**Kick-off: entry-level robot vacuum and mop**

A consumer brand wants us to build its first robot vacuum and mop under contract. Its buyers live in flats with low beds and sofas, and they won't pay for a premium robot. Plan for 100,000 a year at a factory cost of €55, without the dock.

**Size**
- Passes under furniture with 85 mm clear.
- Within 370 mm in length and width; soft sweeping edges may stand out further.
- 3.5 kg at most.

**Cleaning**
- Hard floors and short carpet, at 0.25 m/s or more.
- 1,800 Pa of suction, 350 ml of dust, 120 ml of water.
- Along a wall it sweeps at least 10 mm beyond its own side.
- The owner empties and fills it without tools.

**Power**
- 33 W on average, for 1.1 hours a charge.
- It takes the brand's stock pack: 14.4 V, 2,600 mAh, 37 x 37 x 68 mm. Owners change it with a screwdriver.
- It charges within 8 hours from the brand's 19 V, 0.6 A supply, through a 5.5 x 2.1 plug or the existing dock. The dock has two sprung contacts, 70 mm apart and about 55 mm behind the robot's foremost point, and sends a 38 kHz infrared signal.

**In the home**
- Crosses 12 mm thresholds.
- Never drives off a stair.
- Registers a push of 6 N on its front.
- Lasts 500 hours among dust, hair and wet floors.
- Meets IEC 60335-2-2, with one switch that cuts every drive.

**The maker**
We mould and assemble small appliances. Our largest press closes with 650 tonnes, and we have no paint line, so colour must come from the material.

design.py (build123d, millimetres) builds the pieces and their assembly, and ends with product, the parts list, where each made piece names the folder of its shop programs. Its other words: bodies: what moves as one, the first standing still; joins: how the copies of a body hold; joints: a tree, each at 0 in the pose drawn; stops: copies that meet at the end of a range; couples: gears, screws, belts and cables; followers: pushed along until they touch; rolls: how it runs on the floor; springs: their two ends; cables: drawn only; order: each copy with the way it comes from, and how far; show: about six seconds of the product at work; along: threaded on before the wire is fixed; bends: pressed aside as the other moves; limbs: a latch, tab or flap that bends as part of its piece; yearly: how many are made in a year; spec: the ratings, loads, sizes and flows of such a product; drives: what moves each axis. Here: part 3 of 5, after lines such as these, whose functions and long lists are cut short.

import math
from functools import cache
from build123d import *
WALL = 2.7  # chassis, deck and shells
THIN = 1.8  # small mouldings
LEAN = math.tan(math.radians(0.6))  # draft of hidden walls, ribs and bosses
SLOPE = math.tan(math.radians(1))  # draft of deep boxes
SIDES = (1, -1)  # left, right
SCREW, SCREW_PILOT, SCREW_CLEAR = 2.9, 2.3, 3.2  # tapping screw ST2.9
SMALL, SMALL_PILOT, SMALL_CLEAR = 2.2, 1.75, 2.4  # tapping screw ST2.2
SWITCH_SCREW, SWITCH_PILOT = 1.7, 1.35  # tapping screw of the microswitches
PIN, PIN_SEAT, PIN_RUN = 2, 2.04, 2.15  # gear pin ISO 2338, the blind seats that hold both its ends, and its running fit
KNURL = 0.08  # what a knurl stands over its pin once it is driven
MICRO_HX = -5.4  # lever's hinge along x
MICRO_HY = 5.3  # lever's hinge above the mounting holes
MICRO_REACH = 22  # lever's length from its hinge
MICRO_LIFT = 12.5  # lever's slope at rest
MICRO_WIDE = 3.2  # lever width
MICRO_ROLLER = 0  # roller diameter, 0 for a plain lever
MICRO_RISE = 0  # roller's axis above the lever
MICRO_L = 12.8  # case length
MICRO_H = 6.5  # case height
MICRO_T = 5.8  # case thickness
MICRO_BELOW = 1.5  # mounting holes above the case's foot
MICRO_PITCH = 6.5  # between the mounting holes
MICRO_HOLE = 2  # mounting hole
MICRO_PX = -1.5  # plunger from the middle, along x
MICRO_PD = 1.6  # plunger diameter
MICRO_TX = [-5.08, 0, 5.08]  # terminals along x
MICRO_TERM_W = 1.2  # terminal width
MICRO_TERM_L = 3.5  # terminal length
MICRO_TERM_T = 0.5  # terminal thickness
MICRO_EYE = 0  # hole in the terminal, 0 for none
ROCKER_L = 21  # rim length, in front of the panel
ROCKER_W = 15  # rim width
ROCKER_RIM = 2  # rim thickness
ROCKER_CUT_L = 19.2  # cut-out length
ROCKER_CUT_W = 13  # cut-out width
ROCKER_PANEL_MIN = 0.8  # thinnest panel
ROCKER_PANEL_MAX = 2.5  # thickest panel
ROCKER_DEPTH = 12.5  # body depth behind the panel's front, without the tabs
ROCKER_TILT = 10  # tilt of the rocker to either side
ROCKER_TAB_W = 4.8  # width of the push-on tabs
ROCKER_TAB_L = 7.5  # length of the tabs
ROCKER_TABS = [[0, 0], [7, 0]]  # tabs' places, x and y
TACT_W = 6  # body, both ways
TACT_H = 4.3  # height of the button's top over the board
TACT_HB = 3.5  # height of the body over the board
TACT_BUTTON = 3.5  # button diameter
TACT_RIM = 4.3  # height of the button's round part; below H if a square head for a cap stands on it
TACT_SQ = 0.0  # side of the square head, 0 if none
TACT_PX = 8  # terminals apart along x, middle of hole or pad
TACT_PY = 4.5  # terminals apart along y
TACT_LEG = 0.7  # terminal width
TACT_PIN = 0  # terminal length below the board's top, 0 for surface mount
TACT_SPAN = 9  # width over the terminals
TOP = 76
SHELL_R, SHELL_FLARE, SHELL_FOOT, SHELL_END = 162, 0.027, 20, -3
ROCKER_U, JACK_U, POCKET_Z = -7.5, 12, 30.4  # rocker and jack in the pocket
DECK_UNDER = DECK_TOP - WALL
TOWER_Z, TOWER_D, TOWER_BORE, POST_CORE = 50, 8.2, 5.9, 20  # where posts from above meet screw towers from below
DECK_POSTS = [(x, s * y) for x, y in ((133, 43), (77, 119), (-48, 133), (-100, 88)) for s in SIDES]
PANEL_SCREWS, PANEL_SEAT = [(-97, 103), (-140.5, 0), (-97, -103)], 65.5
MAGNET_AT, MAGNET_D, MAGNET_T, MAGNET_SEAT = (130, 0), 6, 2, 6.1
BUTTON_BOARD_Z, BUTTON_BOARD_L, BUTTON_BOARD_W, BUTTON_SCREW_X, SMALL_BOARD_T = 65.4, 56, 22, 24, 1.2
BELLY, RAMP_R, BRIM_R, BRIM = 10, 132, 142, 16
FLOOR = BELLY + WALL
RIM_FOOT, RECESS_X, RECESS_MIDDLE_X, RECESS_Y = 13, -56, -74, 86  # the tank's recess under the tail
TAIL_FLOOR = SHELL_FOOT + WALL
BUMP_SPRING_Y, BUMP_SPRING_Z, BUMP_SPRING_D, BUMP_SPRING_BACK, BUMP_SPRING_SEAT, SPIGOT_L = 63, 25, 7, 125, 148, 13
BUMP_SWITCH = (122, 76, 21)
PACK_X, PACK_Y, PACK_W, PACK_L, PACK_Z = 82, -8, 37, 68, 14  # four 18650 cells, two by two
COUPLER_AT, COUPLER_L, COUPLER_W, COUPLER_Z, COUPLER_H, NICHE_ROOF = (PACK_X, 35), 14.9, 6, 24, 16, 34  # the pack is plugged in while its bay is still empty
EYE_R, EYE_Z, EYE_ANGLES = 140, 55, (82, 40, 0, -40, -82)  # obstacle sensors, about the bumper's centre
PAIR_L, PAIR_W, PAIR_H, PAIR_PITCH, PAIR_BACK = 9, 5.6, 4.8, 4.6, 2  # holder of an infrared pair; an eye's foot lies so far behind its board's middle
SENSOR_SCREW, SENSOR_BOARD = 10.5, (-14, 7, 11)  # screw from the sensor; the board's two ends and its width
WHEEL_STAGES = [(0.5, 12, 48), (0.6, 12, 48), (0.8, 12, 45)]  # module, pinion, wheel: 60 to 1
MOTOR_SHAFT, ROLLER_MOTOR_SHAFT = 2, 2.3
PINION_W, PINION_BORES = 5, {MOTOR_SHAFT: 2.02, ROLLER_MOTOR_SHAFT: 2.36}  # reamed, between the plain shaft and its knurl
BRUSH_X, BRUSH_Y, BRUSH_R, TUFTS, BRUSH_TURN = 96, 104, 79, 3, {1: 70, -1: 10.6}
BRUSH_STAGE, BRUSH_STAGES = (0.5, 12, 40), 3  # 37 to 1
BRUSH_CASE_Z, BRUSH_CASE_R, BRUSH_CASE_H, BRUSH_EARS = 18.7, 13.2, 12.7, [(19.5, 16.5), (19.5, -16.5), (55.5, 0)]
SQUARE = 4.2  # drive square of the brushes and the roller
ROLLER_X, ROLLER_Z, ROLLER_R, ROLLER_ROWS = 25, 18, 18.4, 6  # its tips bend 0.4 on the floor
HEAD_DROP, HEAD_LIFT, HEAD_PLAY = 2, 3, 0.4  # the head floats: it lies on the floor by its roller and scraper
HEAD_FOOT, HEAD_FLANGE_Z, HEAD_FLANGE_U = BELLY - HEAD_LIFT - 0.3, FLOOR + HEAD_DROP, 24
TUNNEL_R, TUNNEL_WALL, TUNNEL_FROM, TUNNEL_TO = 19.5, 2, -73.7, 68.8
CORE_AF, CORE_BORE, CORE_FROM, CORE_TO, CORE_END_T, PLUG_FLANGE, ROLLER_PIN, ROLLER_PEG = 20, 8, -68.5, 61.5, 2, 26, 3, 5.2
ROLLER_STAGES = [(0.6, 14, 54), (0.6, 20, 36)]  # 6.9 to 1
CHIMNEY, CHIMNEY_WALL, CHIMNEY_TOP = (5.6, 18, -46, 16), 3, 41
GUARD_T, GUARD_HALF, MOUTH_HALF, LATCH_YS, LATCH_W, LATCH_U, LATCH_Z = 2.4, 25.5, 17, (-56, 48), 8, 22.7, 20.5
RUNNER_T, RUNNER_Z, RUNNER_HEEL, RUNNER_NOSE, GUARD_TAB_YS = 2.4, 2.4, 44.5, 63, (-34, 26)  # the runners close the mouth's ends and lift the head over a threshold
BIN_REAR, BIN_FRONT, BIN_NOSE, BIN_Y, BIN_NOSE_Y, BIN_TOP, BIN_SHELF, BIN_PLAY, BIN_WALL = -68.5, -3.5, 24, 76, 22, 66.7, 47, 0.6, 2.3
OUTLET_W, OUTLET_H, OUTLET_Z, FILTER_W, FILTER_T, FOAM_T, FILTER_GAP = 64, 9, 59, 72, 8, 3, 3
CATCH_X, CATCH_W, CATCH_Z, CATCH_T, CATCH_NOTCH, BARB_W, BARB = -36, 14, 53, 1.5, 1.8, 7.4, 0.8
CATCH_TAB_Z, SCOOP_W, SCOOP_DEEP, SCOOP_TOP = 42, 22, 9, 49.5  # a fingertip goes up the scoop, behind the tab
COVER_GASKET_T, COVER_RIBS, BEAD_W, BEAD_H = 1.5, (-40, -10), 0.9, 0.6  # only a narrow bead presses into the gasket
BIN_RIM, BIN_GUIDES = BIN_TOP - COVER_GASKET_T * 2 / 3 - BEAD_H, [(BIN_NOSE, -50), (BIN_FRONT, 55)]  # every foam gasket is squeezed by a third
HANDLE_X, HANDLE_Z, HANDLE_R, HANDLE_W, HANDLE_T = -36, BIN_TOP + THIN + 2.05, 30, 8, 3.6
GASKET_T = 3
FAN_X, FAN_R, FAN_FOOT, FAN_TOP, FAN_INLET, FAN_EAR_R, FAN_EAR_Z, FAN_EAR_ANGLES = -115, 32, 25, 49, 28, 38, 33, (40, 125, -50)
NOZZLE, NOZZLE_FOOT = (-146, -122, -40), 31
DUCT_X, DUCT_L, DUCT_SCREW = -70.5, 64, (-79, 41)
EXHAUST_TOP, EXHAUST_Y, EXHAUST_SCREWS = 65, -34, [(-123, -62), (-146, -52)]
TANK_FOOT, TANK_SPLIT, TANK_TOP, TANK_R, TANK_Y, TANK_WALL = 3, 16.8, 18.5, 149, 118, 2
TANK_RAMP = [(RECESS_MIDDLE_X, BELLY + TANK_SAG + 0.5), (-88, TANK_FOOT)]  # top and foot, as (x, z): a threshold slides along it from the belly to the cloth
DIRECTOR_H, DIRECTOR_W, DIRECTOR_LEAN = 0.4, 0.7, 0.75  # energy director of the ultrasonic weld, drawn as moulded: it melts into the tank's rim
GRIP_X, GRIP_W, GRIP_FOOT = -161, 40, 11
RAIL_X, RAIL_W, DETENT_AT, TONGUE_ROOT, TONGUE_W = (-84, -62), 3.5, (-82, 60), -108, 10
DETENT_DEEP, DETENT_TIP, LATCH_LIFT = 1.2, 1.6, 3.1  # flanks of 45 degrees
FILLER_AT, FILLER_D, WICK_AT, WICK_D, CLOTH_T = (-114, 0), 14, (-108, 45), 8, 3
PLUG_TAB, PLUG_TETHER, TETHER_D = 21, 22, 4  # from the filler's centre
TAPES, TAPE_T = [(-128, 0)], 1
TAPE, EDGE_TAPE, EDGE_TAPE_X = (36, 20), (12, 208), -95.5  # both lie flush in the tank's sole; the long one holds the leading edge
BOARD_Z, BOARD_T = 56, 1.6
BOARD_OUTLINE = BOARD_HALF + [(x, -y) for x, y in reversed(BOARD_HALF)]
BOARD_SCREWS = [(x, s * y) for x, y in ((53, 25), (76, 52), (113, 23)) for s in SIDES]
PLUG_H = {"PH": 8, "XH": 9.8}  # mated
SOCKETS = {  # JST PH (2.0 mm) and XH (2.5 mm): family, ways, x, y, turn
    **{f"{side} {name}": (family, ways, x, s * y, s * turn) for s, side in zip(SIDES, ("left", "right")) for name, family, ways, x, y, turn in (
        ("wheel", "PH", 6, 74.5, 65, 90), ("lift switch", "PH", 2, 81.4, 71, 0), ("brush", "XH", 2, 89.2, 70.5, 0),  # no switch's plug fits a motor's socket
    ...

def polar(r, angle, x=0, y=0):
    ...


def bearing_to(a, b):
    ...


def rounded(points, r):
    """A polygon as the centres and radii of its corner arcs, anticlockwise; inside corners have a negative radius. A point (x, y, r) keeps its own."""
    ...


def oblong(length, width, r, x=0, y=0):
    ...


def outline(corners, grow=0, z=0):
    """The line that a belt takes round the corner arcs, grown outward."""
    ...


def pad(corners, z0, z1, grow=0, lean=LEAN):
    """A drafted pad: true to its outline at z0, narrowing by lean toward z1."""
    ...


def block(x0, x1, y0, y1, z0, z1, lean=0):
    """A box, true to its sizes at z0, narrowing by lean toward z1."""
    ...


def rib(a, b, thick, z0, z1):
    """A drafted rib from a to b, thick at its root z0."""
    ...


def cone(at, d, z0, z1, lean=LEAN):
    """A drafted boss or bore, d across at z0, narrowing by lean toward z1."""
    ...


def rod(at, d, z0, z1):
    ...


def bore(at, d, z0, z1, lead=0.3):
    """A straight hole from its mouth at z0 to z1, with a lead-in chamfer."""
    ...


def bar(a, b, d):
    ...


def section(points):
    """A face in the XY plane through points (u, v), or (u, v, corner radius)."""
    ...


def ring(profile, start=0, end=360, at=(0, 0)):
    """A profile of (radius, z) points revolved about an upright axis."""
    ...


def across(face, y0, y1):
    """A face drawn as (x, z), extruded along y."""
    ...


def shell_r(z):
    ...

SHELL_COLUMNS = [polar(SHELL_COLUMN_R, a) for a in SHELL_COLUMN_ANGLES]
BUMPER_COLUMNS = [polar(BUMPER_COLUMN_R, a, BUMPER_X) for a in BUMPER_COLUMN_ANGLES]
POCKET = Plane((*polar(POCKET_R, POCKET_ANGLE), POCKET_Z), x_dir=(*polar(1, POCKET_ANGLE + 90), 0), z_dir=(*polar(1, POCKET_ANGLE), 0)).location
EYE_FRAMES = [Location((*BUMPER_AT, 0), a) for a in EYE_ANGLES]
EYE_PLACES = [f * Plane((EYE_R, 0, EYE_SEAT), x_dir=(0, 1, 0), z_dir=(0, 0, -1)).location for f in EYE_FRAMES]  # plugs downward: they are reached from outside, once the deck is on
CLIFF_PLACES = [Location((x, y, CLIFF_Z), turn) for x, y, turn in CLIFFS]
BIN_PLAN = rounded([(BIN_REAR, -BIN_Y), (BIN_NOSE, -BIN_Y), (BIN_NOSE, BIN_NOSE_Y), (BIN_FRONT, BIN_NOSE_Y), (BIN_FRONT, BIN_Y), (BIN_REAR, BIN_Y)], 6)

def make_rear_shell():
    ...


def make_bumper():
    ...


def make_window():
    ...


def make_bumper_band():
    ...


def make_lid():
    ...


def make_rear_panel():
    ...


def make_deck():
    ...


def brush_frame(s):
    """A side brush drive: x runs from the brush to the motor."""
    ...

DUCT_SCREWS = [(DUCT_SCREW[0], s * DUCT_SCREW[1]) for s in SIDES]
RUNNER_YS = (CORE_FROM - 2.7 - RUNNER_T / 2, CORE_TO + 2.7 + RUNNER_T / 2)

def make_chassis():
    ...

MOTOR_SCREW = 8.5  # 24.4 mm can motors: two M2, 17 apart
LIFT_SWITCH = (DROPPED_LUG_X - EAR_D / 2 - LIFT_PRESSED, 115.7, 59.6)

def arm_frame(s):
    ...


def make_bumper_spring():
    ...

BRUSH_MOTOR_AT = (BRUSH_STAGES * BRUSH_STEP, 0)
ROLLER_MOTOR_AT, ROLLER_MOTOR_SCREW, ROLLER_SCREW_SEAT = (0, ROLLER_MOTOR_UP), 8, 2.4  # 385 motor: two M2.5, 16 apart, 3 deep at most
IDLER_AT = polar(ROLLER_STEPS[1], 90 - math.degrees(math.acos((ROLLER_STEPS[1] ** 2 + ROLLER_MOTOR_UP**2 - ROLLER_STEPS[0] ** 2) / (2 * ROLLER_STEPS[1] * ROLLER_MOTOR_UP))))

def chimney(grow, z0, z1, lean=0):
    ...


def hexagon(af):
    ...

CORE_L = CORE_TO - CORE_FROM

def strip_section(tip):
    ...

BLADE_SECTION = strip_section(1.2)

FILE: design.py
def strip(points):
    with BuildPart() as piece:
        with BuildSketch():
            Polygon(*points, align=None)
        extrude(amount=CORE_L)
    return piece.part


@cache
def make_blade():
    return strip(BLADE_SECTION)


@cache
def make_bristle_strip():
    return strip(strip_section(4))


def roller_plug(hollow):
    """Its hexagon is pressed into the core, toward -z."""
    with BuildPart() as plug:
        add(rod((0, 0), PLUG_FLANGE, 0, CORE_END_T))
        add(Solid.make_loft([Wire.make_polygon([(*p, z) for p in hexagon(af)]) for z, af in ((0, CORE_BORE + 0.08), (-10, CORE_BORE - 0.12))], ruled=True))
        add(hollow, mode=Mode.SUBTRACT)
    return plug.part


@cache
def make_drive_plug():
    half = SQUARE / 2 + 0.1
    funnel = block(-half - 1, half + 1, -half - 1, half + 1, CORE_END_T, CORE_END_T - 1.2, 1)
    return roller_plug([block(-half, half, -half, half, CORE_END_T, -8.2, LEAN), funnel])


@cache
def make_idle_plug():
    return roller_plug([bore((0, 0), ROLLER_PIN, CORE_END_T, -7.2)])


CAP_T = 2.6


@cache
def make_end_cap():
    """Closes the tunnel and carries the roller's pin; z runs into the tunnel, y up."""
    sole, r = HEAD_FOOT + 0.1 - ROLLER_Z, TUNNEL_R + TUNNEL_WALL
    with BuildPart() as cap:
        add([pad([(0, 0, r), (0, -20, r)], -CAP_T, 0, 0, 0), ring([(TUNNEL_R - 2, 0), (TUNNEL_R - 0.1, 0), (TUNNEL_R - 0.1, 1.8), (TUNNEL_R - 0.5, 2.3), (TUNNEL_R - 2, 2.3)]), rod((0, 0), 7, 0, 3)])
        add([block(-30, 30, -50, sole, -4, 4, -LEAN), bore((0, 0), ROLLER_PIN + 0.2, 3, -CAP_T)], mode=Mode.SUBTRACT)
    return cap.part


def latch_face(points, s, y):
    return across(section([(ROLLER_X + s * (LATCH_U + u), z) for u, z in points]), y - LATCH_W, y + LATCH_W)


def latch_windows():
    """Under the barbs, whose 45 degree ramps let the guard be pulled off by its tabs."""
    ramp = [(1, 0), (-3, 0), (-3, LATCH_Z + 3), (1, LATCH_Z - 1)]
    return [block(ROLLER_X + s * (LATCH_U + 0.1), ROLLER_X + s * (LATCH_U - 1.4), y - LATCH_W / 2, y + LATCH_W / 2, LATCH_Z + 1.2, HEAD_FOOT - GUARD_T, -LEAN) & latch_face(ramp, s, y) for s in SIDES for y in LATCH_YS]


RUNNER_NOSE_Z = BELLY + HEAD_DROP + 0.3


def runner(y):
    """Its nose stays inside the chassis even when the head hangs, so no edge meets a threshold squarely."""
    side = [(ROLLER_X - GUARD_HALF + 0.5, HEAD_FOOT - 1.5), (ROLLER_X - 18, RUNNER_Z), (RUNNER_HEEL, RUNNER_Z), (RUNNER_NOSE, RUNNER_NOSE_Z), (RUNNER_NOSE - 0.1, RUNNER_NOSE_Z + 1),
            (ROLLER_X + GUARD_HALF - 1.4, RUNNER_NOSE_Z + 1), (ROLLER_X + GUARD_HALF - 1.5, HEAD_FOOT - 1.5)]
    up_and_down = [block(-10, 70, y - RUNNER_T / 2, y + RUNNER_T / 2, HEAD_FOOT, z, LEAN) for z in (0, 20)]
    return across(section(side), y - RUNNER_T, y + RUNNER_T) & (up_and_down[0] + up_and_down[1])


@cache
def make_guard():
    low, end = HEAD_FOOT - GUARD_T, TUNNEL_FROM - 8
    with BuildPart() as guard:
        add(pad(oblong(2 * GUARD_HALF, TUNNEL_TO - 0.5 - end, 1.5, ROLLER_X, (TUNNEL_TO - 0.5 + end) / 2), HEAD_FOOT, low, 0, 0))
        add([pad(oblong(24, 22, 5, ROLLER_X - GUARD_HALF, y), HEAD_FOOT, low, 0, 0) for y in GUARD_TAB_YS])  # finger tabs, which stand 5 off the belly when pulled
        chamfer(guard.faces().sort_by(Axis.Z)[0].edges(), 1.2)
        add(pad(oblong(2 * MOUTH_HALF, CORE_L + 5, 2, ROLLER_X, (CORE_FROM + CORE_TO) / 2), low, HEAD_FOOT, 0, 0), mode=Mode.SUBTRACT)  # the suction mouth
        add([runner(y) for y in RUNNER_YS])
        add(block(ROLLER_X - 12, ROLLER_X + 12, TUNNEL_FROM - CAP_T - 2.3, TUNNEL_FROM - CAP_T - 0.05, HEAD_FOOT, ROLLER_Z + 2, LEAN))  # locks the end cap
        hook = [(1.9, HEAD_FOOT), (-0.8, HEAD_FOOT), (-0.8, LATCH_Z + 1.1), (0.4, LATCH_Z + 3.3), (1.4, LATCH_Z + 3.3)]
        add([latch_face(hook, s, y) & block(-20, 70, y - LATCH_W / 2, y + LATCH_W / 2, HEAD_FOOT, 30, LEAN) for s in SIDES for y in LATCH_YS])
        add(latch_windows(), mode=Mode.SUBTRACT)
    return guard.part


SCRAPER_SECTION = [(-4.4, 0), (-4.4, -1.2), (-1.6, -1.2), (-1, GUARD_T - HEAD_FOOT), (0, GUARD_T - HEAD_FOOT), (0, 0)]


@cache
def make_scraper():
    return strip(SCRAPER_SECTION)


# ================================================================ bin and air way
def outlet():
    return Plane((BIN_REAR, 0, OUTLET_Z), x_dir=(0, 1, 0), z_dir=(1, 0, 0)) * pad(oblong(OUTLET_W, OUTLET_H, 2), -1, BIN_WALL + 1)


CATCH_Y = BIN_Y - CATCH_NOTCH + 0.2  # inner face of the cover's two loops

def catch_notch(s, grow, foot, top=BIN_RIM):
    """The wall steps in for a loop, so that no hole passes the cover's gasket."""
    return Location((CATCH_X, s * (BIN_Y + 5), 0)) * pad(oblong(CATCH_W + 0.6, 2 * (5 + CATCH_NOTCH), 0.3), top, foot, grow, -SLOPE)


def scoop(s, grow, foot):
    return Location((CATCH_X, s * (BIN_Y + 5), 0)) * pad(oblong(SCOOP_W, 2 * (5 + SCOOP_DEEP), 5), SCOOP_TOP + grow, foot, grow, -SLOPE)


def rim_land(inset):
    """What lies so far inside the edge of the bin's rim, as high as its bead."""
    return pad(BIN_PLAN, BIN_RIM, BIN_RIM + BEAD_H, -inset, 0) - [catch_notch(s, inset, BIN_RIM - 1, BIN_RIM + 1) for s in SIDES]


def loop_windows():
    return [block(CATCH_X - BARB_W / 2 - 0.3, CATCH_X + BARB_W / 2 + 0.3, s * (CATCH_Y - 0.3), s * (BIN_Y + 1), CATCH_Z, CATCH_Z + 3.6) for s in SIDES]


FILTER_X = BIN_REAR + BIN_WALL + 1 + FILTER_GAP
BIN_FLOOR, FILTER_TOP, FILTER_BAR = FLOOR + BIN_WALL, BIN_RIM, 2
FILTER_Z = (FILTER_TOP + BIN_FLOOR) / 2


@cache
def make_bin():
    deep = oblong(BIN_FRONT - BIN_REAR, 2 * BIN_Y, 6, (BIN_FRONT + BIN_REAR) / 2)
    front, half = FILTER_X + FILTER_T + FOAM_T, FILTER_W / 2
    with BuildPart() as box:
        add([pad(BIN_PLAN, BIN_RIM, BIN_SHELF, 0, SLOPE), pad(deep, BIN_RIM, FLOOR, 0, SLOPE)])
        add([pad(BIN_PLAN, BIN_RIM, BIN_SHELF + BIN_WALL, -BIN_WALL, SLOPE), pad(deep, BIN_RIM, BIN_FLOOR, -BIN_WALL, SLOPE)], mode=Mode.SUBTRACT)
        for s in SIDES:
            add([step & pad(deep, BIN_RIM, FLOOR, -0.5, SLOPE) for step in (catch_notch(s, BIN_WALL, FLOOR + 1), scoop(s, BIN_WALL, FLOOR + 1))])
            add([catch_notch(s, 0, FLOOR), scoop(s, 0, FLOOR)], mode=Mode.SUBTRACT)
            barb = [(CATCH_Y - 1, CATCH_Z + 0.05), (CATCH_Y + BARB, CATCH_Z + 0.05), (CATCH_Y + BARB, CATCH_Z + 0.6), (CATCH_Y - 1, CATCH_Z + 4)]
            add(Solid.extrude(Plane.YZ.offset(CATCH_X - BARB_W / 2) * section([(s * y, z) for y, z in barb]), (BARB_W, 0, 0)))
        for s in SIDES:  # the filter's rails
            add(block(BIN_REAR + BIN_WALL - 0.5, front + 2.1, s * (half - 2.5), s * (half + 2.2), BIN_FLOOR, BIN_RIM, LEAN * 0.85) & pad(deep, BIN_RIM, FLOOR, -0.5, SLOPE))
        add(block(FILTER_X, front, -half, half, BIN_FLOOR, BIN_TOP, -LEAN * 0.85), mode=Mode.SUBTRACT)
        add(rim_land(1.2) - rim_land(1.2 + BEAD_W))
        add([block(BIN_REAR + 1.6, FILTER_X + FILTER_T / 2 + BEAD_W / 2, s * (half + 0.6), s * (half + 0.6 + BEAD_W), BIN_RIM, BIN_RIM + BEAD_H) for s in SIDES])
        add([outlet(), chimney(0, BIN_SHELF, BIN_SHELF + BIN_WALL)], mode=Mode.SUBTRACT)
    return box.part


HANDLE_EAR = 3.4


@cache
def make_bin_cover():
    top = BIN_TOP + THIN
    with BuildPart() as cover:
        add(pad(BIN_PLAN, BIN_TOP, top, 0, 0))
        add([rib((x, 7 - BIN_Y), (x, BIN_Y - 7), 1.4, BIN_TOP, BIN_TOP - 9) for x in COVER_RIBS])  # keep it flat on its gasket
        for s in SIDES:
            add(block(CATCH_X - CATCH_W / 2, CATCH_X + CATCH_W / 2, s * (CATCH_Y - 0.1), s * (BIN_Y + 1), BIN_TOP, CATCH_TAB_Z, LEAN) & block(-60, 0, 0, s * (CATCH_Y + CATCH_T), 0, TOP))
            ear = Face(outline([(HANDLE_X, HANDLE_Z, 2.1), (HANDLE_X, BIN_TOP - 3, 3.6)]))
            add(across(ear, s * HANDLE_R, s * (HANDLE_R + 5)) & block(-50, 0, s * (HANDLE_R + 0.2), s * (HANDLE_R + 0.2 + HANDLE_EAR), top - 0.5, 80, LEAN))
        add([bar((HANDLE_X, -45, HANDLE_Z), (HANDLE_X, 45, HANDLE_Z), PIN), *loop_windows()], mode=Mode.SUBTRACT)
    return cover.part


@cache
def make_cover_gasket():
    """Lies on the bin's rim and on the filter's top."""
    rim, back = 5.5, FILTER_X + FILTER_T
    window = [(back, rim - BIN_Y), (BIN_NOSE - rim, rim - BIN_Y), (BIN_NOSE - rim, BIN_NOSE_Y - rim), (BIN_FRONT - rim, BIN_NOSE_Y - rim), (BIN_FRONT - rim, BIN_Y - rim), (back, BIN_Y - rim)]
    with BuildPart() as gasket:
        add(pad(BIN_PLAN, 0, COVER_GASKET_T, 0, 0))
        add(pad(rounded(window, 2), 0, COVER_GASKET_T, 0, 0), mode=Mode.SUBTRACT)
        add([block(CATCH_X - CATCH_W / 2 - 0.3, CATCH_X + CATCH_W / 2 + 0.3, s * (BIN_Y - CATCH_NOTCH), s * (BIN_Y + 1), 0, COVER_GASKET_T) for s in SIDES], mode=Mode.SUBTRACT)
    return gasket.part


@cache
def make_handle():
    """A half-round bail, lying folded to the rear; its pivot is the y axis."""
    inner, half = HANDLE_R - HANDLE_W, HANDLE_T / 2
    with BuildPart() as handle:
        add(ring([(inner + 0.1, -half, 0.6), (HANDLE_R - 0.1, -half, 0.6), (HANDLE_R, 0), (HANDLE_R - 0.1, half, 0.6), (inner + 0.1, half, 0.6), (inner, 0)], 90, 270))
        add([bar((0, s * (inner - 0.2), 0), (0, s * (HANDLE_R + 0.05), 0), HANDLE_T + 0.4) for s in SIDES])
        add([bar((0, s * (inner + 1), 0), (0, s * (HANDLE_R + 1), 0), PIN_RUN) for s in SIDES], mode=Mode.SUBTRACT)
    return handle.part


FLAP_Z, FLAP_T, FLAP_ANGLE = BIN_SHELF + BIN_WALL, 0.5, 70


@cache
def make_flap():
    """Keeps the dust in when the bin is out; it is glued along its front edge, and the air lifts the rest."""
    with BuildPart() as flap:
        add(block(CHIMNEY[0] - 2, CHIMNEY[1] + 3.2, CHIMNEY[2] - 1.5, CHIMNEY[3] + 1.5, FLAP_Z, FLAP_Z + FLAP_T))
    return flap.part


@cache
def make_filter_foam():
    with BuildPart() as foam:
        with BuildSketch():
            Rectangle(FILTER_W, FILTER_TOP - BIN_FLOOR - FILTER_BAR)
        extrude(amount=FOAM_T)
    return foam.part


@cache
def make_filter():
    """Its top bar shuts the foam in and ends in a pull tab; a leaf catches under the outlet's edge, and a fingertip frees it there. z runs forward, y up."""
    high, wall, edge = FILTER_TOP - BIN_FLOOR, -1 - FILTER_GAP, OUTLET_Z + OUTLET_H / 2 - FILTER_Z - 0.05
    with BuildPart() as cartridge:
        add(block(-FILTER_W / 2, FILTER_W / 2, -high / 2, high / 2, 0, FILTER_T) - block(3 - FILTER_W / 2, FILTER_W / 2 - 3, 3 - high / 2, high / 2 - 3, 0, FILTER_T))
        folds = [(2.5 - FILTER_W / 2 + k * (FILTER_W - 5) / 22, 0.6 + (FILTER_T - 2.8) * (k % 2)) for k in range(23)]
        add(across(section(folds + [(u, v + 1.6) for u, v in reversed(folds)]), 2.5 - high / 2, high / 2 - 2.5))
        add([block(-half, half, high / 2 - FILTER_BAR, high / 2, FILTER_T, FILTER_T + FOAM_T + more) for half, more in ((FILTER_W / 2, 0), (15, 8))])
        add([block(-FILTER_W / 2, FILTER_W / 2, high / 2, high / 2 + BEAD_H, (FILTER_T - BEAD_W) / 2, (FILTER_T + BEAD_W) / 2), block(-FILTER_W / 2, FILTER_W / 2, 0, 4, 0, 1.5)])
        leaf = [(0, 0.5), (4, 0.5), (5, 0), (edge, wall + 1.6), (edge, wall - 0.6), (edge - 0.7, wall - 0.6), (edge - 4, wall + 0.6), (4, -1.2)]
        add(Solid.extrude(Plane.YZ.offset(-5) * section(leaf), (10, 0, 0)))
    return cartridge.part


def frame_gasket(length, width, rim):
    with BuildPart() as gasket:
        with BuildSketch():
            RectangleRounded(length + 2 * rim, width + 2 * rim, 2 + rim)
            RectangleRounded(length, width, 2, mode=Mode.SUBTRACT)
        extrude(amount=GASKET_T)
    return gasket.part


BELLOWS_H, BELLOWS_BULGE, BELLOWS_T = BIN_SHELF - CHIMNEY_TOP + HEAD_DROP, 4.8, 0.9


def sleeve_round_chimney(rows):
    """A solid through rows of (how far outside the chimney's opening, height)."""
    x0, x1, y0, y1 = CHIMNEY
    return Solid.make_loft([outline(oblong(x1 - x0, y1 - y0, 2), grow, z) for grow, z in rows], ruled=True)


def bellows_room():
    inner = CHIMNEY_WALL - 0.3 - BELLOWS_T
    return sleeve_round_chimney([(0.2, 0), (0.2, 1), (inner, 1.2), (BELLOWS_BULGE - BELLOWS_T, BELLOWS_H / 2), (inner - 1, BELLOWS_H)])


@cache
def make_mouth_gasket():
    """A bellows of one fold, at its free height: it stays against the bin wherever the head floats."""
    foot = CHIMNEY_WALL - 0.3
    with BuildPart() as bellows:
        add(sleeve_round_chimney([(foot, 0), (foot, 1), (BELLOWS_BULGE, BELLOWS_H / 2), (foot - 1, BELLOWS_H)]))
        add(bellows_room(), mode=Mode.SUBTRACT)
    return bellows.part


@cache
def make_outlet_gasket():
    return frame_gasket(OUTLET_W + 1.5, OUTLET_H + 2, 3.3)


@cache
def make_fan_gasket():
    with BuildPart() as gasket:
        with BuildSketch():
            Circle(FAN_INLET / 2 + 4.2)
            Circle(FAN_INLET / 2 + 0.2, mode=Mode.SUBTRACT)
        extrude(amount=GASKET_T)
    return gasket.part


DUCT_FRAME = Plane((DUCT_X, 0, OUTLET_Z), x_dir=(0, -1, 0), z_dir=(-1, 0, 0)).location
DUCT_H = 16.8


def duct_body(wall, end):
    wide = lambda z: OUTLET_W + 6 - 26 * z / DUCT_L
    return Solid.make_loft([outline(oblong(wide(z), DUCT_H - 2 * SLOPE * z, 4), -wall, z) for z in (0, end)], ruled=True)


def duct_holes():
    """Drawn by one slide, downward."""
    return [bar((0, -12, DUCT_X - FAN_X), (0, -4, DUCT_X - FAN_X), FAN_INLET + 0.4)] + [bar((y, -12, DUCT_X - x), (y, 1.5, DUCT_X - x), SCREW_CLEAR) for x, y in DUCT_SCREWS]


@cache
def make_inlet_duct():
    """A funnel from the bin's outlet to the blower; z runs rearward, y up."""
    with BuildPart() as duct:
        add([duct_body(0, DUCT_L), pad(oblong(OUTLET_W + 9, DUCT_H + 2.6, 5.5), 0, THIN, 0, 0)])
        add(block(-DUCT_SCREW[1] - 4, DUCT_SCREW[1] + 4, -1.09, 1.09, 0, 13, LEAN))  # ears
        add(bar((0, FAN_TOP + GASKET_T * 2 / 3 - OUTLET_Z, DUCT_X - FAN_X), (0, -6.9, DUCT_X - FAN_X), FAN_INLET + 9))  # a level seat for the blower's gasket
        add([duct_body(THIN, DUCT_L - THIN)] + duct_holes(), mode=Mode.SUBTRACT)
    return duct.part


EXHAUST_PLAN = rounded([(-116, EXHAUST_Y), (-185, EXHAUST_Y), (-185, -113), (-150, -113), (-116, -68)], 4)


def nozzle_notch():
    return block(NOZZLE[0] - 0.3, NOZZLE[1] + 0.3, EXHAUST_Y - 3, EXHAUST_Y + 1, FAN_TOP + 0.3, TAIL_FLOOR - 1, -LEAN)


def exhaust_mouth():
    return cone((0, 0), 2 * (shell_r(TAIL_FLOOR) - WALL - 0.3), TAIL_FLOOR, EXHAUST_TOP, SHELL_FLARE)


@cache
def make_exhaust_duct():
    """Stands on the chassis and opens against the grille."""
    with BuildPart() as duct:
        add(pad(EXHAUST_PLAN, TAIL_FLOOR, EXHAUST_TOP))
        add(exhaust_mouth(), mode=Mode.INTERSECT)
        add([pad(EXHAUST_PLAN, TAIL_FLOOR, EXHAUST_TOP - THIN, -THIN), nozzle_notch()] + [rod(p, SCREW_CLEAR, 60, 70) for p in EXHAUST_SCREWS], mode=Mode.SUBTRACT)
    return duct.part


# ================================================================ water tank and mop
def tank_plan(more=0):
    """Follows the recess in front and runs past the body's circle behind, where tank_body trims it."""
    nose, middle = RECESS_X - 0.3, RECESS_MIDDLE_X - 0.3
    return rounded([(nose, TANK_Y + more), (-180, TANK_Y + more), (-180, -TANK_Y - more), (nose, -TANK_Y - more), (nose, -RECESS_Y - 0.6), (middle, -RECESS_Y - 0.6), (middle, RECESS_Y + 0.6), (nose, RECESS_Y + 0.6)], 4.4)


def tank_body(z0, z1, grow=0, lean=SLOPE, more=0):
    return pad(tank_plan(more), z0, z1, grow, lean) & cone((0, 0), 2 * (TANK_R + grow + more / 2), z0, z1, lean)


def tank_ramp(up=0):
    """The room under the tank's ramp; raised by the wall, it bounds the water."""
    (x0, z0), (x1, z1) = TANK_RAMP
    low = 2 * z1 - z0 + up
    return across(section([(-40, z0 + up), (x0, z0 + up), (2 * x1 - x0, low), (-40, low)]), -130, 130)


WICKS = [(WICK_AT[0], s * WICK_AT[1]) for s in SIDES]


def tape(size, grow=0):
    return pad(oblong(*size, 3), TANK_FOOT, TANK_FOOT + TAPE_T, grow, 0)


@cache
def make_tank():
    inside = TANK_FOOT + TANK_WALL
    with BuildPart() as tank:
        add(tank_body(TANK_SPLIT, TANK_FOOT))
        add(tank_body(TANK_SPLIT, inside, -TANK_WALL) - tank_ramp(TANK_WALL + 0.3), mode=Mode.SUBTRACT)
        add([cone((x, y), WICK_D + 3, inside, inside + 2.5) - block(x - 8, x + 8, y - 1.2, y + 1.2, inside, inside + 3, -LEAN) for x, y in WICKS])  # slotted, so the last water reaches the wicks
        add([rib((-128, y), (-88, y), 1.4, inside, TANK_SPLIT) for y in (-24, 24)] + [rib((-112, y), (-84, y), 1.4, inside, TANK_SPLIT) for y in (-74, 74)])  # baffles
        add(tank_ramp(), mode=Mode.SUBTRACT)
        add([cone(p, WICK_D, inside + 2.5, TANK_FOOT) for p in WICKS], mode=Mode.SUBTRACT)
        add([Pos(*at) * tape(size, 0.2) for at, size in [(p, TAPE) for p in TAPES] + [((EDGE_TAPE_X, 0), EDGE_TAPE)]], mode=Mode.SUBTRACT)
    return tank.part


FILLER_SEAT = TANK_TOP - 2.6


@cache
def make_tank_lid():
    x, dimples = FILLER_AT[0], [(DETENT_AT[0], s * DETENT_AT[1]) for s in SIDES]
    bed, well = [(x - PLUG_TETHER, 0, 5), (x, 0, 11.3)], oblong(20, 18, 6, x + PLUG_TAB + 0.5)  # for the plug with its tether; for a fingertip under its tab
    with BuildPart() as lid:
        add(tank_body(TANK_SPLIT, TANK_TOP, 0, 0, RAIL_W))  # its edges run on the chassis's rails
        add(tank_body(TANK_SPLIT, TANK_SPLIT - 1.5, -TANK_WALL - 0.1) - tank_body(TANK_SPLIT, TANK_SPLIT - 1.5, -TANK_WALL - 1.4, 0))  # tongue of the weld
        add(tank_body(TANK_SPLIT, TANK_SPLIT - DIRECTOR_H, (DIRECTOR_W - TANK_WALL) / 2, DIRECTOR_LEAN) - tank_body(TANK_SPLIT, TANK_SPLIT - DIRECTOR_H, -(DIRECTOR_W + TANK_WALL) / 2, -DIRECTOR_LEAN))
        add(pad(oblong(20, GRIP_W, 3, GRIP_X + 10), TANK_SPLIT, TANK_TOP, 0, 0))
        add(block(GRIP_X + 0.1, GRIP_X + 1.9, 3 - GRIP_W / 2, GRIP_W / 2 - 3, TANK_SPLIT, GRIP_FOOT, LEAN))  # two fingers hook behind this lip
        add([pad(bed, TANK_SPLIT, FILLER_SEAT - 2.2, 1.7), pad(well, TANK_SPLIT, FILLER_SEAT - 4.2, 1.7)] + [rod(p, 5, TANK_SPLIT, TANK_SPLIT - 1) for p in dimples])
        add([pad(bed, TANK_TOP, FILLER_SEAT, 0, 0), pad(well, TANK_TOP, FILLER_SEAT - 2.5), block(x, x + PLUG_TAB, -6, 6, TANK_TOP, FILLER_SEAT)], mode=Mode.SUBTRACT)
        add([rod(FILLER_AT, FILLER_D, FILLER_SEAT, 10), rod((x - PLUG_TETHER, 0), TETHER_D, FILLER_SEAT, 10)], mode=Mode.SUBTRACT)
        add([cone(p, DETENT_TIP + 0.1, TANK_TOP - DETENT_DEEP, TANK_TOP, -1) for p in dimples], mode=Mode.SUBTRACT)
    return lid.part


@cache
def make_tank_plug():
    r, peg = FILLER_D / 2, TETHER_D / 2
    with BuildPart() as plug:  # with a vent through its crown, a pull tab, and a tether whose peg stays in the lid
        add(ring([(0.65, 2), (10, 2, 0.6), (10, 0), (r + 0.3, 0), (r + 0.25, -4), (r - 0.6, -5), (r - 2, -5), (r - 2.1, 0), (0.65, 0)]))
        add([pad(oblong(PLUG_TAB - 4, 10, 3, PLUG_TAB / 2 + 2), 0, 1.4, 0, 0), pad([(-PLUG_TETHER, 0, 3.5), (-8, 0, 2)], 0, 1.2, 0, 0)])
        add(ring([(0, 0), (peg + 0.25, 0), (peg + 0.2, -3), (peg - 0.5, -4), (0, -4)], at=(-PLUG_TETHER, 0)))
    return plug.part


@cache
def make_wick():
    with BuildPart() as wick:
        Cylinder(WICK_D / 2 + 0.5, 6, align=(Align.CENTER, Align.CENTER, Align.MIN))
    return wick.part


@cache
def make_cloth():
    with BuildPart() as cloth:
        add(tank_body(0, CLOTH_T, -1.5, 0))
        add(block(-200, TANK_RAMP[1][0] - 0.5, -200, 200, -1, CLOTH_T + 1), mode=Mode.INTERSECT)  # it starts behind the ramp
    return cloth.part


# ================================================================ circuit boards, bare
def bare_board(points, thick, holes, d):
    with BuildPart() as board:
        add(pad(rounded(points, 1.5), 0, thick, 0, 0))
        add([rod(p, d, 0, thick) for p in holes], mode=Mode.SUBTRACT)
    return board.part


SENSOR_OUTLINE = [(x, y * SENSOR_BOARD[2] / 2) for x, y in ((SENSOR_BOARD[0], -1), (SENSOR_BOARD[1], -1), (SENSOR_BOARD[1], 1), (SENSOR_BOARD[0], 1))]
BUTTON_OUTLINE = [(x * BUTTON_BOARD_L / 2, y * BUTTON_BOARD_W / 2) for x, y in ((-1, -1), (1, -1), (1, 1), (-1, 1))]


@cache
def make_main_board():
    return bare_board(BOARD_OUTLINE, BOARD_T, BOARD_SCREWS, SCREW_CLEAR)


@cache
def make_sensor_board():
    return bare_board(SENSOR_OUTLINE, SMALL_BOARD_T, [(-SENSOR_SCREW, 0)], SMALL_CLEAR)


@cache
def make_button_board():
    return bare_board(BUTTON_OUTLINE, SMALL_BOARD_T, [(s * BUTTON_SCREW_X, 0) for s in SIDES], SMALL_CLEAR)


# ================================================================ bought parts
def pan_screw(d, length, head, high, point):
    with BuildPart() as screw:
        tip = [(0, -length), (0.1 * d, -length), (d / 2, 0.8 * d - length)] if point else [(0, -length), (0.38 * d, -length), (d / 2, 0.12 * d - length)]
        add(ring([*tip, (d / 2, 0), (head / 2, 0), (head / 2, 0.55 * high), (0.33 * head, high), (0, high)]))
        add([Rot(0, 0, a) * block(-0.26 * head, 0.26 * head, -0.06 * head, 0.06 * head, high, 0.4 * high) for a in (0, 90)], mode=Mode.SUBTRACT)
    return screw.part


@cache
def screw(length=9.5):
    return pan_screw(SCREW, length, 5.5, 2.4, True)


@cache
def small_screw(length):
    return pan_screw(SMALL, length, 4.2, 1.8, True)


@cache
def switch_screw():
    return pan_screw(SWITCH_SCREW, 10, 3.2, 1.4, True)


@cache
def motor_screw(d):
    return pan_screw(d, 2 * d, 2 * d, {2: 1.6, 2.5: 2.1}[d], False)


@cache
def dowel(d, length):
    with BuildPart() as pin:
        Cylinder(d / 2, length, align=(Align.CENTER, Align.CENTER, Align.MIN))
        chamfer(pin.edges().filter_by(GeomType.CIRCLE), d / 10)
    return pin.part


@cache
def knurled_pin(d, length, knurl_from, knurl_to):
    with BuildPart() as pin:
        add([dowel(d, length), rod((0, 0), d + KNURL, knurl_from, knurl_to)])
    return pin.part


@cache
def sleeve(inner, outer, length, edge=0):
    with BuildPart() as bush:
        add(rod((0, 0), outer, 0, length) - rod((0, 0), inner, 0, length))
        if edge:
            chamfer(bush.edges().filter_by(GeomType.CIRCLE), edge)
    return bush.part


@cache
def make_clip():
    with BuildPart() as clip:  # DIN 6799 3.2
        with BuildSketch():
            Circle(3.5)
            Circle(1.6, mode=Mode.SUBTRACT)
            Polygon((0, -1.35), (1.2, -1.35), (4, -1.9), (4, 1.9), (1.2, 1.35), (0, 1.35), align=None, mode=Mode.SUBTRACT)
        extrude(amount=0.6)
    return clip.part


def can_motor(d, length, cap, boss, boss_high, shaft, thread, screw_at, tabs):
    """The front face lies on z = 0 and the screws along x."""
    with BuildPart() as motor:
        add(ring([(0, boss_high), (boss / 2, boss_high), (boss / 2, 0), (d / 2, 0, 0.9), (d / 2, cap - length), (d / 2 - 0.5, cap - length), (d / 2 - 0.5, -length), (boss / 2, -length), (boss / 2, -length - 1.2), (0, -length - 1.2)]))
        add([block(s * d * 0.33 - 0.2, s * d * 0.33 + 0.2, -1.2, 1.2, -length, -length - tabs) for s in SIDES])
        add([rod((0, 0), shaft + 0.04, boss_high, -length - 1.2)] + [rod((s * screw_at, 0), thread, 0, -4) for s in SIDES], mode=Mode.SUBTRACT)
    return motor.part


def motor_shaft(d, rear, front):
    with BuildPart() as shaft:
        add(rod((0, 0), d, -rear, front))
        chamfer(shaft.edges().filter_by(GeomType.CIRCLE), 0.2)
        add(rod((0, 0), PINION_BORES[d] + 0.02, front - 5, front - 2))
    return shaft.part


WHEEL_MOTOR_L, BRUSH_MOTOR_L, ROLLER_MOTOR_L, ENCODER_Z = 30.8, 12.3, 37.8, -33.6


@cache
def make_wheel_motor():
    return can_motor(24.4, WHEEL_MOTOR_L, 3, 6.4, 1.7, MOTOR_SHAFT, 2, MOTOR_SCREW, -ENCODER_Z - WHEEL_MOTOR_L - 1.2)


@cache
def make_wheel_rotor():
    return motor_shaft(MOTOR_SHAFT, 4 - ENCODER_Z, 8)


@cache
def make_encoder():
    with BuildPart() as board:  # two Hall sensors and the six-way socket; soldered on the motor's tabs
        add(rod((0, 0), 23, 0, 1.2) - rod((0, 0), 4, 0, 1.2))
        add([Rot(0, 0, a) * block(7, 8.6, -2, 2, 0, -3.2) for a in (45, 135)] + [block(-7, 7, -11.5, -7.2, 0, -4.5)])
    return board.part


@cache
def make_brush_motor():
    return can_motor(24.4, BRUSH_MOTOR_L, 2.5, 6, 1.2, MOTOR_SHAFT, 2, MOTOR_SCREW, 2.5)


@cache
def make_brush_rotor():
    return motor_shaft(MOTOR_SHAFT, BRUSH_MOTOR_L + 1, 8)


@cache
def make_roller_motor():
    return can_motor(27.7, ROLLER_MOTOR_L, 5.5, 10, 2, ROLLER_MOTOR_SHAFT, 2.5, ROLLER_MOTOR_SCREW, 5)


@cache
def make_roller_rotor():
    return motor_shaft(ROLLER_MOTOR_SHAFT, ROLLER_MOTOR_L + 1, 12)


@cache
def make_blower():
    x0, x1, mouth = NOZZLE[0] - FAN_X, NOZZLE[1] - FAN_X, NOZZLE[2]
    with BuildPart() as blower:  # volute, stator and driver board
        add(ring([(0, FAN_FOOT), (FAN_R - 6, FAN_FOOT), (FAN_R - 6, NOZZLE_FOOT - 1), (FAN_R, NOZZLE_FOOT - 1, 2), (FAN_R, FAN_TOP, 2), (FAN_INLET / 2, FAN_TOP), (FAN_INLET / 2, FAN_TOP + 3.6), (0, FAN_TOP + 3.6)]))
        add(block(x0, x1, 0, mouth, NOZZLE_FOOT, FAN_TOP - 0.2))
        add([pad([(*polar(FAN_EAR_R, a), 6), (*polar(FAN_R - 8, a), 7)], FAN_EAR_Z, FAN_EAR_Z + 2, 0, 0) for a in FAN_EAR_ANGLES])
        add([rod((0, 0), 2 * FAN_R - 3, NOZZLE_FOOT + 1.5, FAN_TOP - 1.5), rod((0, 0), FAN_INLET - 2.4, FAN_TOP - 2, FAN_TOP + 4), block(x0 + 1.5, x1 - 1.5, -8, mouth, NOZZLE_FOOT + 1.5, FAN_TOP - 1.7)], mode=Mode.SUBTRACT)
        add(rod((0, 0), 18, NOZZLE_FOOT, NOZZLE_FOOT + 7))
        add([rod(polar(FAN_EAR_R, a), 7, 0, 60) for a in FAN_EAR_ANGLES] + [rod((0, 0), 3.04, FAN_FOOT + 2, 60)], mode=Mode.SUBTRACT)
    return blower.part


@cache
def make_impeller():
    low, high = NOZZLE_FOOT + 2.3, FAN_TOP - 2.3
    with BuildPart() as impeller:
        add(ring([(0, FAN_FOOT + 2), (1.5, FAN_FOOT + 2), (1.5, low + 5.4), (9.5, low + 5.4), (9.5, low), (25, low), (25, low + 1.2), (11, low + 1.2), (11, low + 6), (2, low + 8.5), (0, low + 8.5)]))
        add([rib(polar(12.5, a), polar(24.4, a - 42), 1.1, low + 1, high - 0.5) for a in range(0, 360, 40)])
        add(ring([(13, high - 1), (25, high - 1), (25, high), (13, high)]))
    return impeller.part


@cache
def make_grommet():
    with BuildPart() as grommet:
        add(ring([(2.5, -2), (5, -2, 0.8), (5, 0), (3.5, 0), (3.5, 2), (5, 2), (5, 4, 0.8), (2.5, 4)]))
    return grommet.part


@cache
def make_battery():
    with BuildPart() as pack:  # four cells and their protection board in a shrunk sleeve
        add(across(Face(outline(oblong(PACK_W, PACK_W, 9.2, 0, PACK_W / 2))), -PACK_L / 2, PACK_L / 2))
        chamfer(pack.faces().filter_by(Axis.Y).edges(), 1)
    return pack.part


@cache
def make_coupler():
    with BuildPart() as coupler:  # panel socket and the pack's plug, mated; a barb at each end snaps under the panel
        half, low, top = COUPLER_L / 2, NICHE_ROOF - COUPLER_Z, NICHE_ROOF + 2 - COUPLER_Z
        add([block(-half, half, -COUPLER_W / 2, COUPLER_W / 2, 0, COUPLER_H), block(-half - 1.5, half + 1.5, -COUPLER_W / 2, COUPLER_W / 2, top, top + 1.2)])
        add([across(section([(s * half, low - 0.05), (s * (half + 0.6), low - 0.05), (s * half, low - 4)]), -1.5, 1.5) for s in SIDES])
    return coupler.part


def make_micro_case():
    top = MICRO_H - MICRO_BELOW
    with BuildPart() as case:
        with Locations((0, top - MICRO_H / 2, MICRO_T / 2)):
            Box(MICRO_L, MICRO_H, MICRO_T)
        chamfer(case.edges().filter_by(Axis.Z), 0.4)
        with Locations((-MICRO_PITCH / 2, 0, MICRO_T / 2), (MICRO_PITCH / 2, 0, MICRO_T / 2)):
            Cylinder(MICRO_HOLE / 2, MICRO_T, mode=Mode.SUBTRACT)
        with Locations((MICRO_PX, top - 1.4, MICRO_T / 2)):
            Box(MICRO_PD + 0.9, 2.8, MICRO_PD + 0.1, mode=Mode.SUBTRACT)  # the plunger's guide
        with Locations((MICRO_HX, MICRO_HY, MICRO_T / 2)):
            Cylinder(0.65, MICRO_WIDE + 0.2, mode=Mode.SUBTRACT)  # groove for the lever's hinge
        with BuildSketch(Plane.XY.offset(MICRO_T - 1.2)):
            with Locations((0, top - MICRO_H / 2)):
                Rectangle(MICRO_L, MICRO_H)
                Rectangle(MICRO_L - 0.4, MICRO_H - 0.4, mode=Mode.SUBTRACT)
        extrude(amount=0.15, mode=Mode.SUBTRACT)  # joint of case and cover
    return case.part


def make_micro_lever():
    under = (MICRO_PX - MICRO_HX) * math.tan(math.radians(MICRO_LIFT)) + MICRO_HY  # the lever's height over the plunger
    foot = MICRO_H - MICRO_BELOW - 1
    with BuildPart() as lever:
        with Locations(Location((MICRO_HX, MICRO_HY, MICRO_T / 2), (0, 0, MICRO_LIFT))):
            Cylinder(0.6, MICRO_WIDE)  # rolled end, the hinge
            with Locations((MICRO_REACH / 2, 0, 0)):
                Box(MICRO_REACH, 0.3, MICRO_WIDE)
            if MICRO_ROLLER:
                with Locations((MICRO_REACH, MICRO_RISE / 2 + 0.3, MICRO_WIDE / 2 - 0.15), (MICRO_REACH, MICRO_RISE / 2 + 0.3, 0.15 - MICRO_WIDE / 2)):
                    Box(2, MICRO_RISE + 0.9, 0.3)  # ears
                with Locations((MICRO_REACH, MICRO_RISE, 0)):
                    Cylinder(MICRO_ROLLER / 2, MICRO_WIDE - 0.6)
                    Cylinder(0.6, MICRO_WIDE + 0.4)
        with Locations(Location((MICRO_PX, (under - 0.1 + foot) / 2, MICRO_T / 2), (90, 0, 0))):
            Cylinder(MICRO_PD / 2, under - 0.1 - foot)  # the plunger, which follows the lever
    return lever.part


def make_micro_terminals():
    with BuildPart() as tabs:
        with Locations(*[(x, -MICRO_BELOW - MICRO_TERM_L / 2, MICRO_T / 2) for x in MICRO_TX]):
            Box(MICRO_TERM_T, MICRO_TERM_L, MICRO_TERM_W)
        if MICRO_EYE:
            with Locations(*[Location((x, -MICRO_BELOW - MICRO_TERM_L + 2.2, MICRO_T / 2), (0, 90, 0)) for x in MICRO_TX]):
                Cylinder(MICRO_EYE / 2, 2, mode=Mode.SUBTRACT)
    return tabs.part


def make_rocker_housing():
    with BuildPart() as housing:
        with Locations((0, 0, ROCKER_RIM / 2)):
            Box(ROCKER_L, ROCKER_W, ROCKER_RIM)
        fillet(housing.edges().filter_by(Axis.Z), 1)
        chamfer(housing.faces().sort_by(Axis.Z)[-1].edges(), 0.5)
        with Locations((0, 0, -ROCKER_DEPTH / 2)):
            Box(ROCKER_CUT_L - 0.3, ROCKER_CUT_W - 0.3, ROCKER_DEPTH)
        with BuildSketch(Plane.XZ):  # snap wedges at both ends; their slopes take every panel thickness
            end = ROCKER_CUT_L / 2 - 0.2
            Polygon((end, -ROCKER_PANEL_MIN), (end + 0.75, -ROCKER_PANEL_MAX - 0.4), (end, -ROCKER_DEPTH * 0.65), align=None)
            mirror(about=Plane.YZ)
        extrude(amount=ROCKER_CUT_W * 0.22, both=True)
        with Locations((0, 0, -2.5 - ROCKER_L / 10)):  # well for the rocker
            Box(ROCKER_CUT_L - 2.3, ROCKER_CUT_W - 1.7, ROCKER_L, align=(Align.CENTER, Align.CENTER, Align.MIN), mode=Mode.SUBTRACT)
        with Locations(Location((0, 0, ROCKER_RIM / 2), (90, 0, 0))):
            Cylinder(0.65, ROCKER_CUT_W - 0.8, mode=Mode.SUBTRACT)  # the rocker's pivots snap in here
        with Locations(*[(x, y, -ROCKER_DEPTH - ROCKER_TAB_L / 2) for x, y in ROCKER_TABS]):
            Box(0.8, ROCKER_TAB_W, ROCKER_TAB_L)
        with Locations(*[Location((x, y, -ROCKER_DEPTH - ROCKER_TAB_L * 0.6), (0, 90, 0)) for x, y in ROCKER_TABS]):
            Cylinder(ROCKER_TAB_W / 7, 2, mode=Mode.SUBTRACT)
    return housing.part


def make_rocker_rocker():
    r, slope = ROCKER_CUT_L / 2 - 1.3, math.tan(math.radians(ROCKER_TILT))
    top = ROCKER_RIM / 2 + 0.3  # height of the V's bottom above the pivot
    with BuildPart() as level:
        with BuildSketch(Plane.XZ):
            Circle(r)
            Polygon((0, top), (r, top + r * slope), (r, -2), (-r, -2), (-r, top + r * slope), align=None, mode=Mode.INTERSECT)
        extrude(amount=ROCKER_CUT_W / 2 - 1, both=True)
        with Locations(Location((0, 0, 0), (90, 0, 0))):
            Cylinder(0.6, ROCKER_CUT_W - 0.9)
        with BuildSketch(Plane(Location((0.55 * r, 0, top + 0.55 * r * slope), (0, -ROCKER_TILT, 0)))):
            Rectangle(r * 0.4, 0.6)  # I: on
        extrude(amount=-0.2, mode=Mode.SUBTRACT)
        with BuildSketch(Plane(Location((-0.55 * r, 0, top + 0.55 * r * slope), (0, ROCKER_TILT, 0)))):
            Circle(r * 0.2)  # O: off
            Circle(r * 0.2 - 0.5, mode=Mode.SUBTRACT)
        extrude(amount=-0.2, mode=Mode.SUBTRACT)
    with BuildPart() as rocker:
        with Locations(Location((0, 0, ROCKER_RIM / 2), (0, -ROCKER_TILT, 0))):
            add(level.part)
    return rocker.part


def make_tact_body():
    side, pin = TACT_W / 2, TACT_PX / 2
    leg = [(side - 0.3, 1), (side - 0.3, 1.3), (side + 0.7, 1.3), (side + 0.7, 0.3), (TACT_SPAN / 2, 0.3), (TACT_SPAN / 2, 0), (side + 0.4, 0), (side + 0.4, 1)]
    if TACT_PIN:  # kinked, so that it holds in the board until it is soldered
        leg = [(side - 0.3, 1), (side - 0.3, 1.3), (pin + 0.15, 1.3), (pin + 0.15, 0), (TACT_SPAN / 2, -1), (pin + 0.15, -2), (pin + 0.1, -TACT_PIN),
               (pin - 0.1, -TACT_PIN), (pin - 0.15, -2), (TACT_SPAN / 2 - 0.3, -1), (pin - 0.15, 0), (pin - 0.15, 1)]
    with BuildPart() as body:
        with Locations((0, 0, (TACT_HB - 0.4) / 2)):
            Box(TACT_W, TACT_W, TACT_HB - 0.4)
        with Locations((0, 0, TACT_HB - 0.2)):
            Box(TACT_W - 0.3, TACT_W - 0.3, 0.4)  # the steel cover
        with Locations(*[(s * 0.38 * TACT_W, t * 0.38 * TACT_W, TACT_HB + 0.1) for s in (-1, 1) for t in (-1, 1)]):
            Cylinder(0.07 * TACT_W, 0.2)  # the pegs that rivet it on
        with Locations((0, 0, TACT_HB)):
            Cylinder(TACT_BUTTON / 2 + 0.1, 2.6, mode=Mode.SUBTRACT)
        for y in (-TACT_PY / 2, TACT_PY / 2):
            with BuildSketch(Plane.XZ.offset(y)):
                with BuildLine():
                    Polyline(*leg, close=True)
                make_face()
                mirror(about=Plane.YZ)
            extrude(amount=TACT_LEG / 2, both=True)
    return body.part


def make_tact_button():
    with BuildPart() as button:
        with Locations((0, 0, TACT_HB - 0.8)):
            Cylinder(TACT_BUTTON / 2, TACT_RIM - TACT_HB + 0.8, align=(Align.CENTER, Align.CENTER, Align.MIN))
        chamfer(button.faces().sort_by(Axis.Z)[-1].edges(), 0.15)
        if TACT_SQ:
            with Locations((0, 0, (TACT_RIM + TACT_H) / 2)):
                Box(TACT_SQ, TACT_SQ, TACT_H - TACT_RIM)  # a cap presses onto it
    return button.part


@cache
def make_jack():
    with BuildPart() as jack:  # 5.5 x 2.1 barrel socket
        add(ring([(0, -13), (3.25, -13), (3.25, -8), (4, -8), (4, 0), (5, 0), (5, 2), (2.85, 2), (2.85, -7.5), (1, -7.5), (1, 0.5), (0, 0.5)]))
    return jack.part


@cache
def make_jack_nut():
    with BuildPart() as nut:
        with BuildSketch():
            RegularPolygon(6.5, 6, major_radius=False)
            Circle(4, mode=Mode.SUBTRACT)
        extrude(amount=4)
    return nut.part


@cache
def make_infrared_pair():
    with BuildPart() as pair:
        add(block(-PAIR_L / 2, PAIR_L / 2, -PAIR_W / 2, PAIR_W / 2, 0, PAIR_H))
        add([ring([(0, 4), (1.5, 4), (1.5, 6.3, 1.3), (0, 6.3)], at=(s * PAIR_PITCH / 2, 0)) for s in SIDES])
    return pair.part


@cache
def make_dock_receiver():
    with BuildPart() as receiver:  # hangs under the board and looks along +x
        add([block(-2, 1.5, -3, 3, -7, 0), bar((1.5, 0, -4.3), (3.2, 0, -4.3), 4)])
    return receiver.part


def socket_size(family, ways):
    return {"PH": (2 * ways + 1.9, 4.5), "XH": (2.5 * ways + 2.4, 5.75)}[family]

@cache
def connector(family, ways):
    """An upright socket with its plug; a slot in the socket's side keys it."""
    length, width = socket_size(family, ways)
    with BuildPart() as mated:
        add([block(-length / 2, length / 2, -width / 2, width / 2, 0, 6), block(0.3 - length / 2, length / 2 - 0.3, 0.3 - width / 2, width / 2 - 0.3, 6, PLUG_H[family])])
        add(block(1.6 - length / 2, length / 2 - 1.6, -width / 2, 0.5 - width / 2, 2, 6), mode=Mode.SUBTRACT)
    return mated.part


@cache
def make_tape(size):
    with BuildPart() as hooks:
        add(tape(size))
    return hooks.part


# ================================================================ places
def down(at, z):
    return Location((*at, z))


def up(at, z):
    return Location((*at, z), (180, 0, 0))


def spun(at, z, angle, flipped=False):
    return Location((*at, z), angle) * Rot(180 * flipped, 0, 0)


def meshed(turn, count, other, toward=0):
    """The turn of a gear with `other` teeth that lies in the direction `toward` from one with `count` teeth."""
    return toward + 180 + count / other * (toward - turn) + 180 / other


def along_x(x, y, z):
    return Plane((x, y, z), x_dir=(0, 1, 0), z_dir=(1, 0, 0)).location


def along_y(x, y, z, way=1):
    return Plane((x, y, z), x_dir=(-way, 0, 0), z_dir=(0, way, 0)).location


def point(place, x=0, y=0, z=0):
    return [round(v, 3) for v in (place * Pos(x, y, z)).position]


def way_of(place, x=0, y=0, z=0):
    return [round(b - a, 4) for a, b in zip(place.position, (place * Pos(x, y, z)).position)]


ORIGIN = (0, 0)
ARMS, BRUSHES = [arm_frame(s) for s in SIDES], [brush_frame(s) for s in SIDES]
FIRST_TURN = meshed(0, *WHEEL_STAGES[0][1:])
SECOND_TURN = meshed(FIRST_TURN, *WHEEL_STAGES[1][1:])
AXLE_TURN = meshed(SECOND_TURN, *WHEEL_STAGES[2][1:])
IDLER_TURN = meshed(0, *ROLLER_STAGES[1][:0:-1], bearing_to(ORIGIN, IDLER_AT))
ROLLER_PINION_TURN = meshed(IDLER_TURN, *ROLLER_STAGES[0][:0:-1], bearing_to(IDLER_AT, ROLLER_MOTOR_AT))


def brush_turn(s, stage):
    """Of the output (stage 0), the two cluster gears and the pinion."""
    return meshed(brush_turn(s, stage - 1), *BRUSH_STAGE[:0:-1]) if stage else BRUSH_TURN[s] + 90 * s


BRUSH_MOTORS = [f * spun(BRUSH_MOTOR_AT, BRUSH_CASE_H + THIN, 90, True) for f in BRUSHES]
BRUSH_HUBS = [Location((BRUSH_X, s * BRUSH_Y, 0), BRUSH_TURN[s]) for s in SIDES]
LIFT_SWITCHES = [Plane((LIFT_SWITCH[0], s * LIFT_SWITCH[1], LIFT_SWITCH[2] - s * MICRO_T / 2), x_dir=(0, -s, 0), z_dir=(0, 0, s)).location for s in SIDES]
BUMP_SWITCHES = [Plane((BUMP_SWITCH[0], s * BUMP_SWITCH[1], BUMP_SWITCH[2] + (1 + s) * MICRO_T / 2), x_dir=(0, s, 0), z_dir=(0, 0, -s)).location for s in SIDES]
EYES = [f * along_x(EYE_R - PAIR_BACK, 0, EYE_Z) for f in EYE_FRAMES]
ROCKER, ROCKER_THROW = POCKET * Pos(ROCKER_U, 0), 2 * ROCKER_TILT
BOARD_TOP = BOARD_Z + BOARD_T
SENSOR_PLACES = CLIFF_PLACES + EYE_PLACES
CORE = along_y(ROLLER_X, CORE_FROM, ROLLER_Z)


def sockets(family, ways):
    return [Location((x, y, BOARD_TOP), turn) * connector(family, ways) for f, n, x, y, turn in SOCKETS.values() if (f, n) == (family, ways)]


if __name__ == "__main__":
    assembly = Compound(children=[
        Pos() * make_chassis(),  # Chassis-1
        Pos() * make_deck(),  # Deck-1
        Pos() * make_rear_shell(),  # Rear shell-1
        Pos() * make_rear_panel(),  # Rear panel-1
        Pos() * make_lid(),  # Lid-1
        Pos() * make_bumper(),  # Bumper-1
        Pos() * make_window(),  # Window-1
        Pos() * make_bumper_band(),  # Bumper band-1
        *[up(p, TOWER_Z - WALL) * screw() for p in DECK_POSTS + SHELL_COLUMNS + BUMPER_COLUMNS],  # Body screw
        *[up(p, PANEL_SEAT - 2) * screw() for p in PANEL_SCREWS],  # Panel screw
        *[down(MAGNET_AT, z) * dowel(MAGNET_D, MAGNET_T) for z in (DECK_UNDER - MAGNET_T, DECK_UNDER + 0.3)],  # Magnet
        *[along_x(BUMP_SPRING_BACK, s * BUMP_SPRING_Y, BUMP_SPRING_Z) * make_bumper_spring() for s in SIDES],  # Bumper spring
        *[p * make_micro_case() for p in BUMP_SWITCHES + LIFT_SWITCHES],  # Microswitch
        *[p * make_micro_terminals() for p in BUMP_SWITCHES + LIFT_SWITCHES],  # Switch terminals
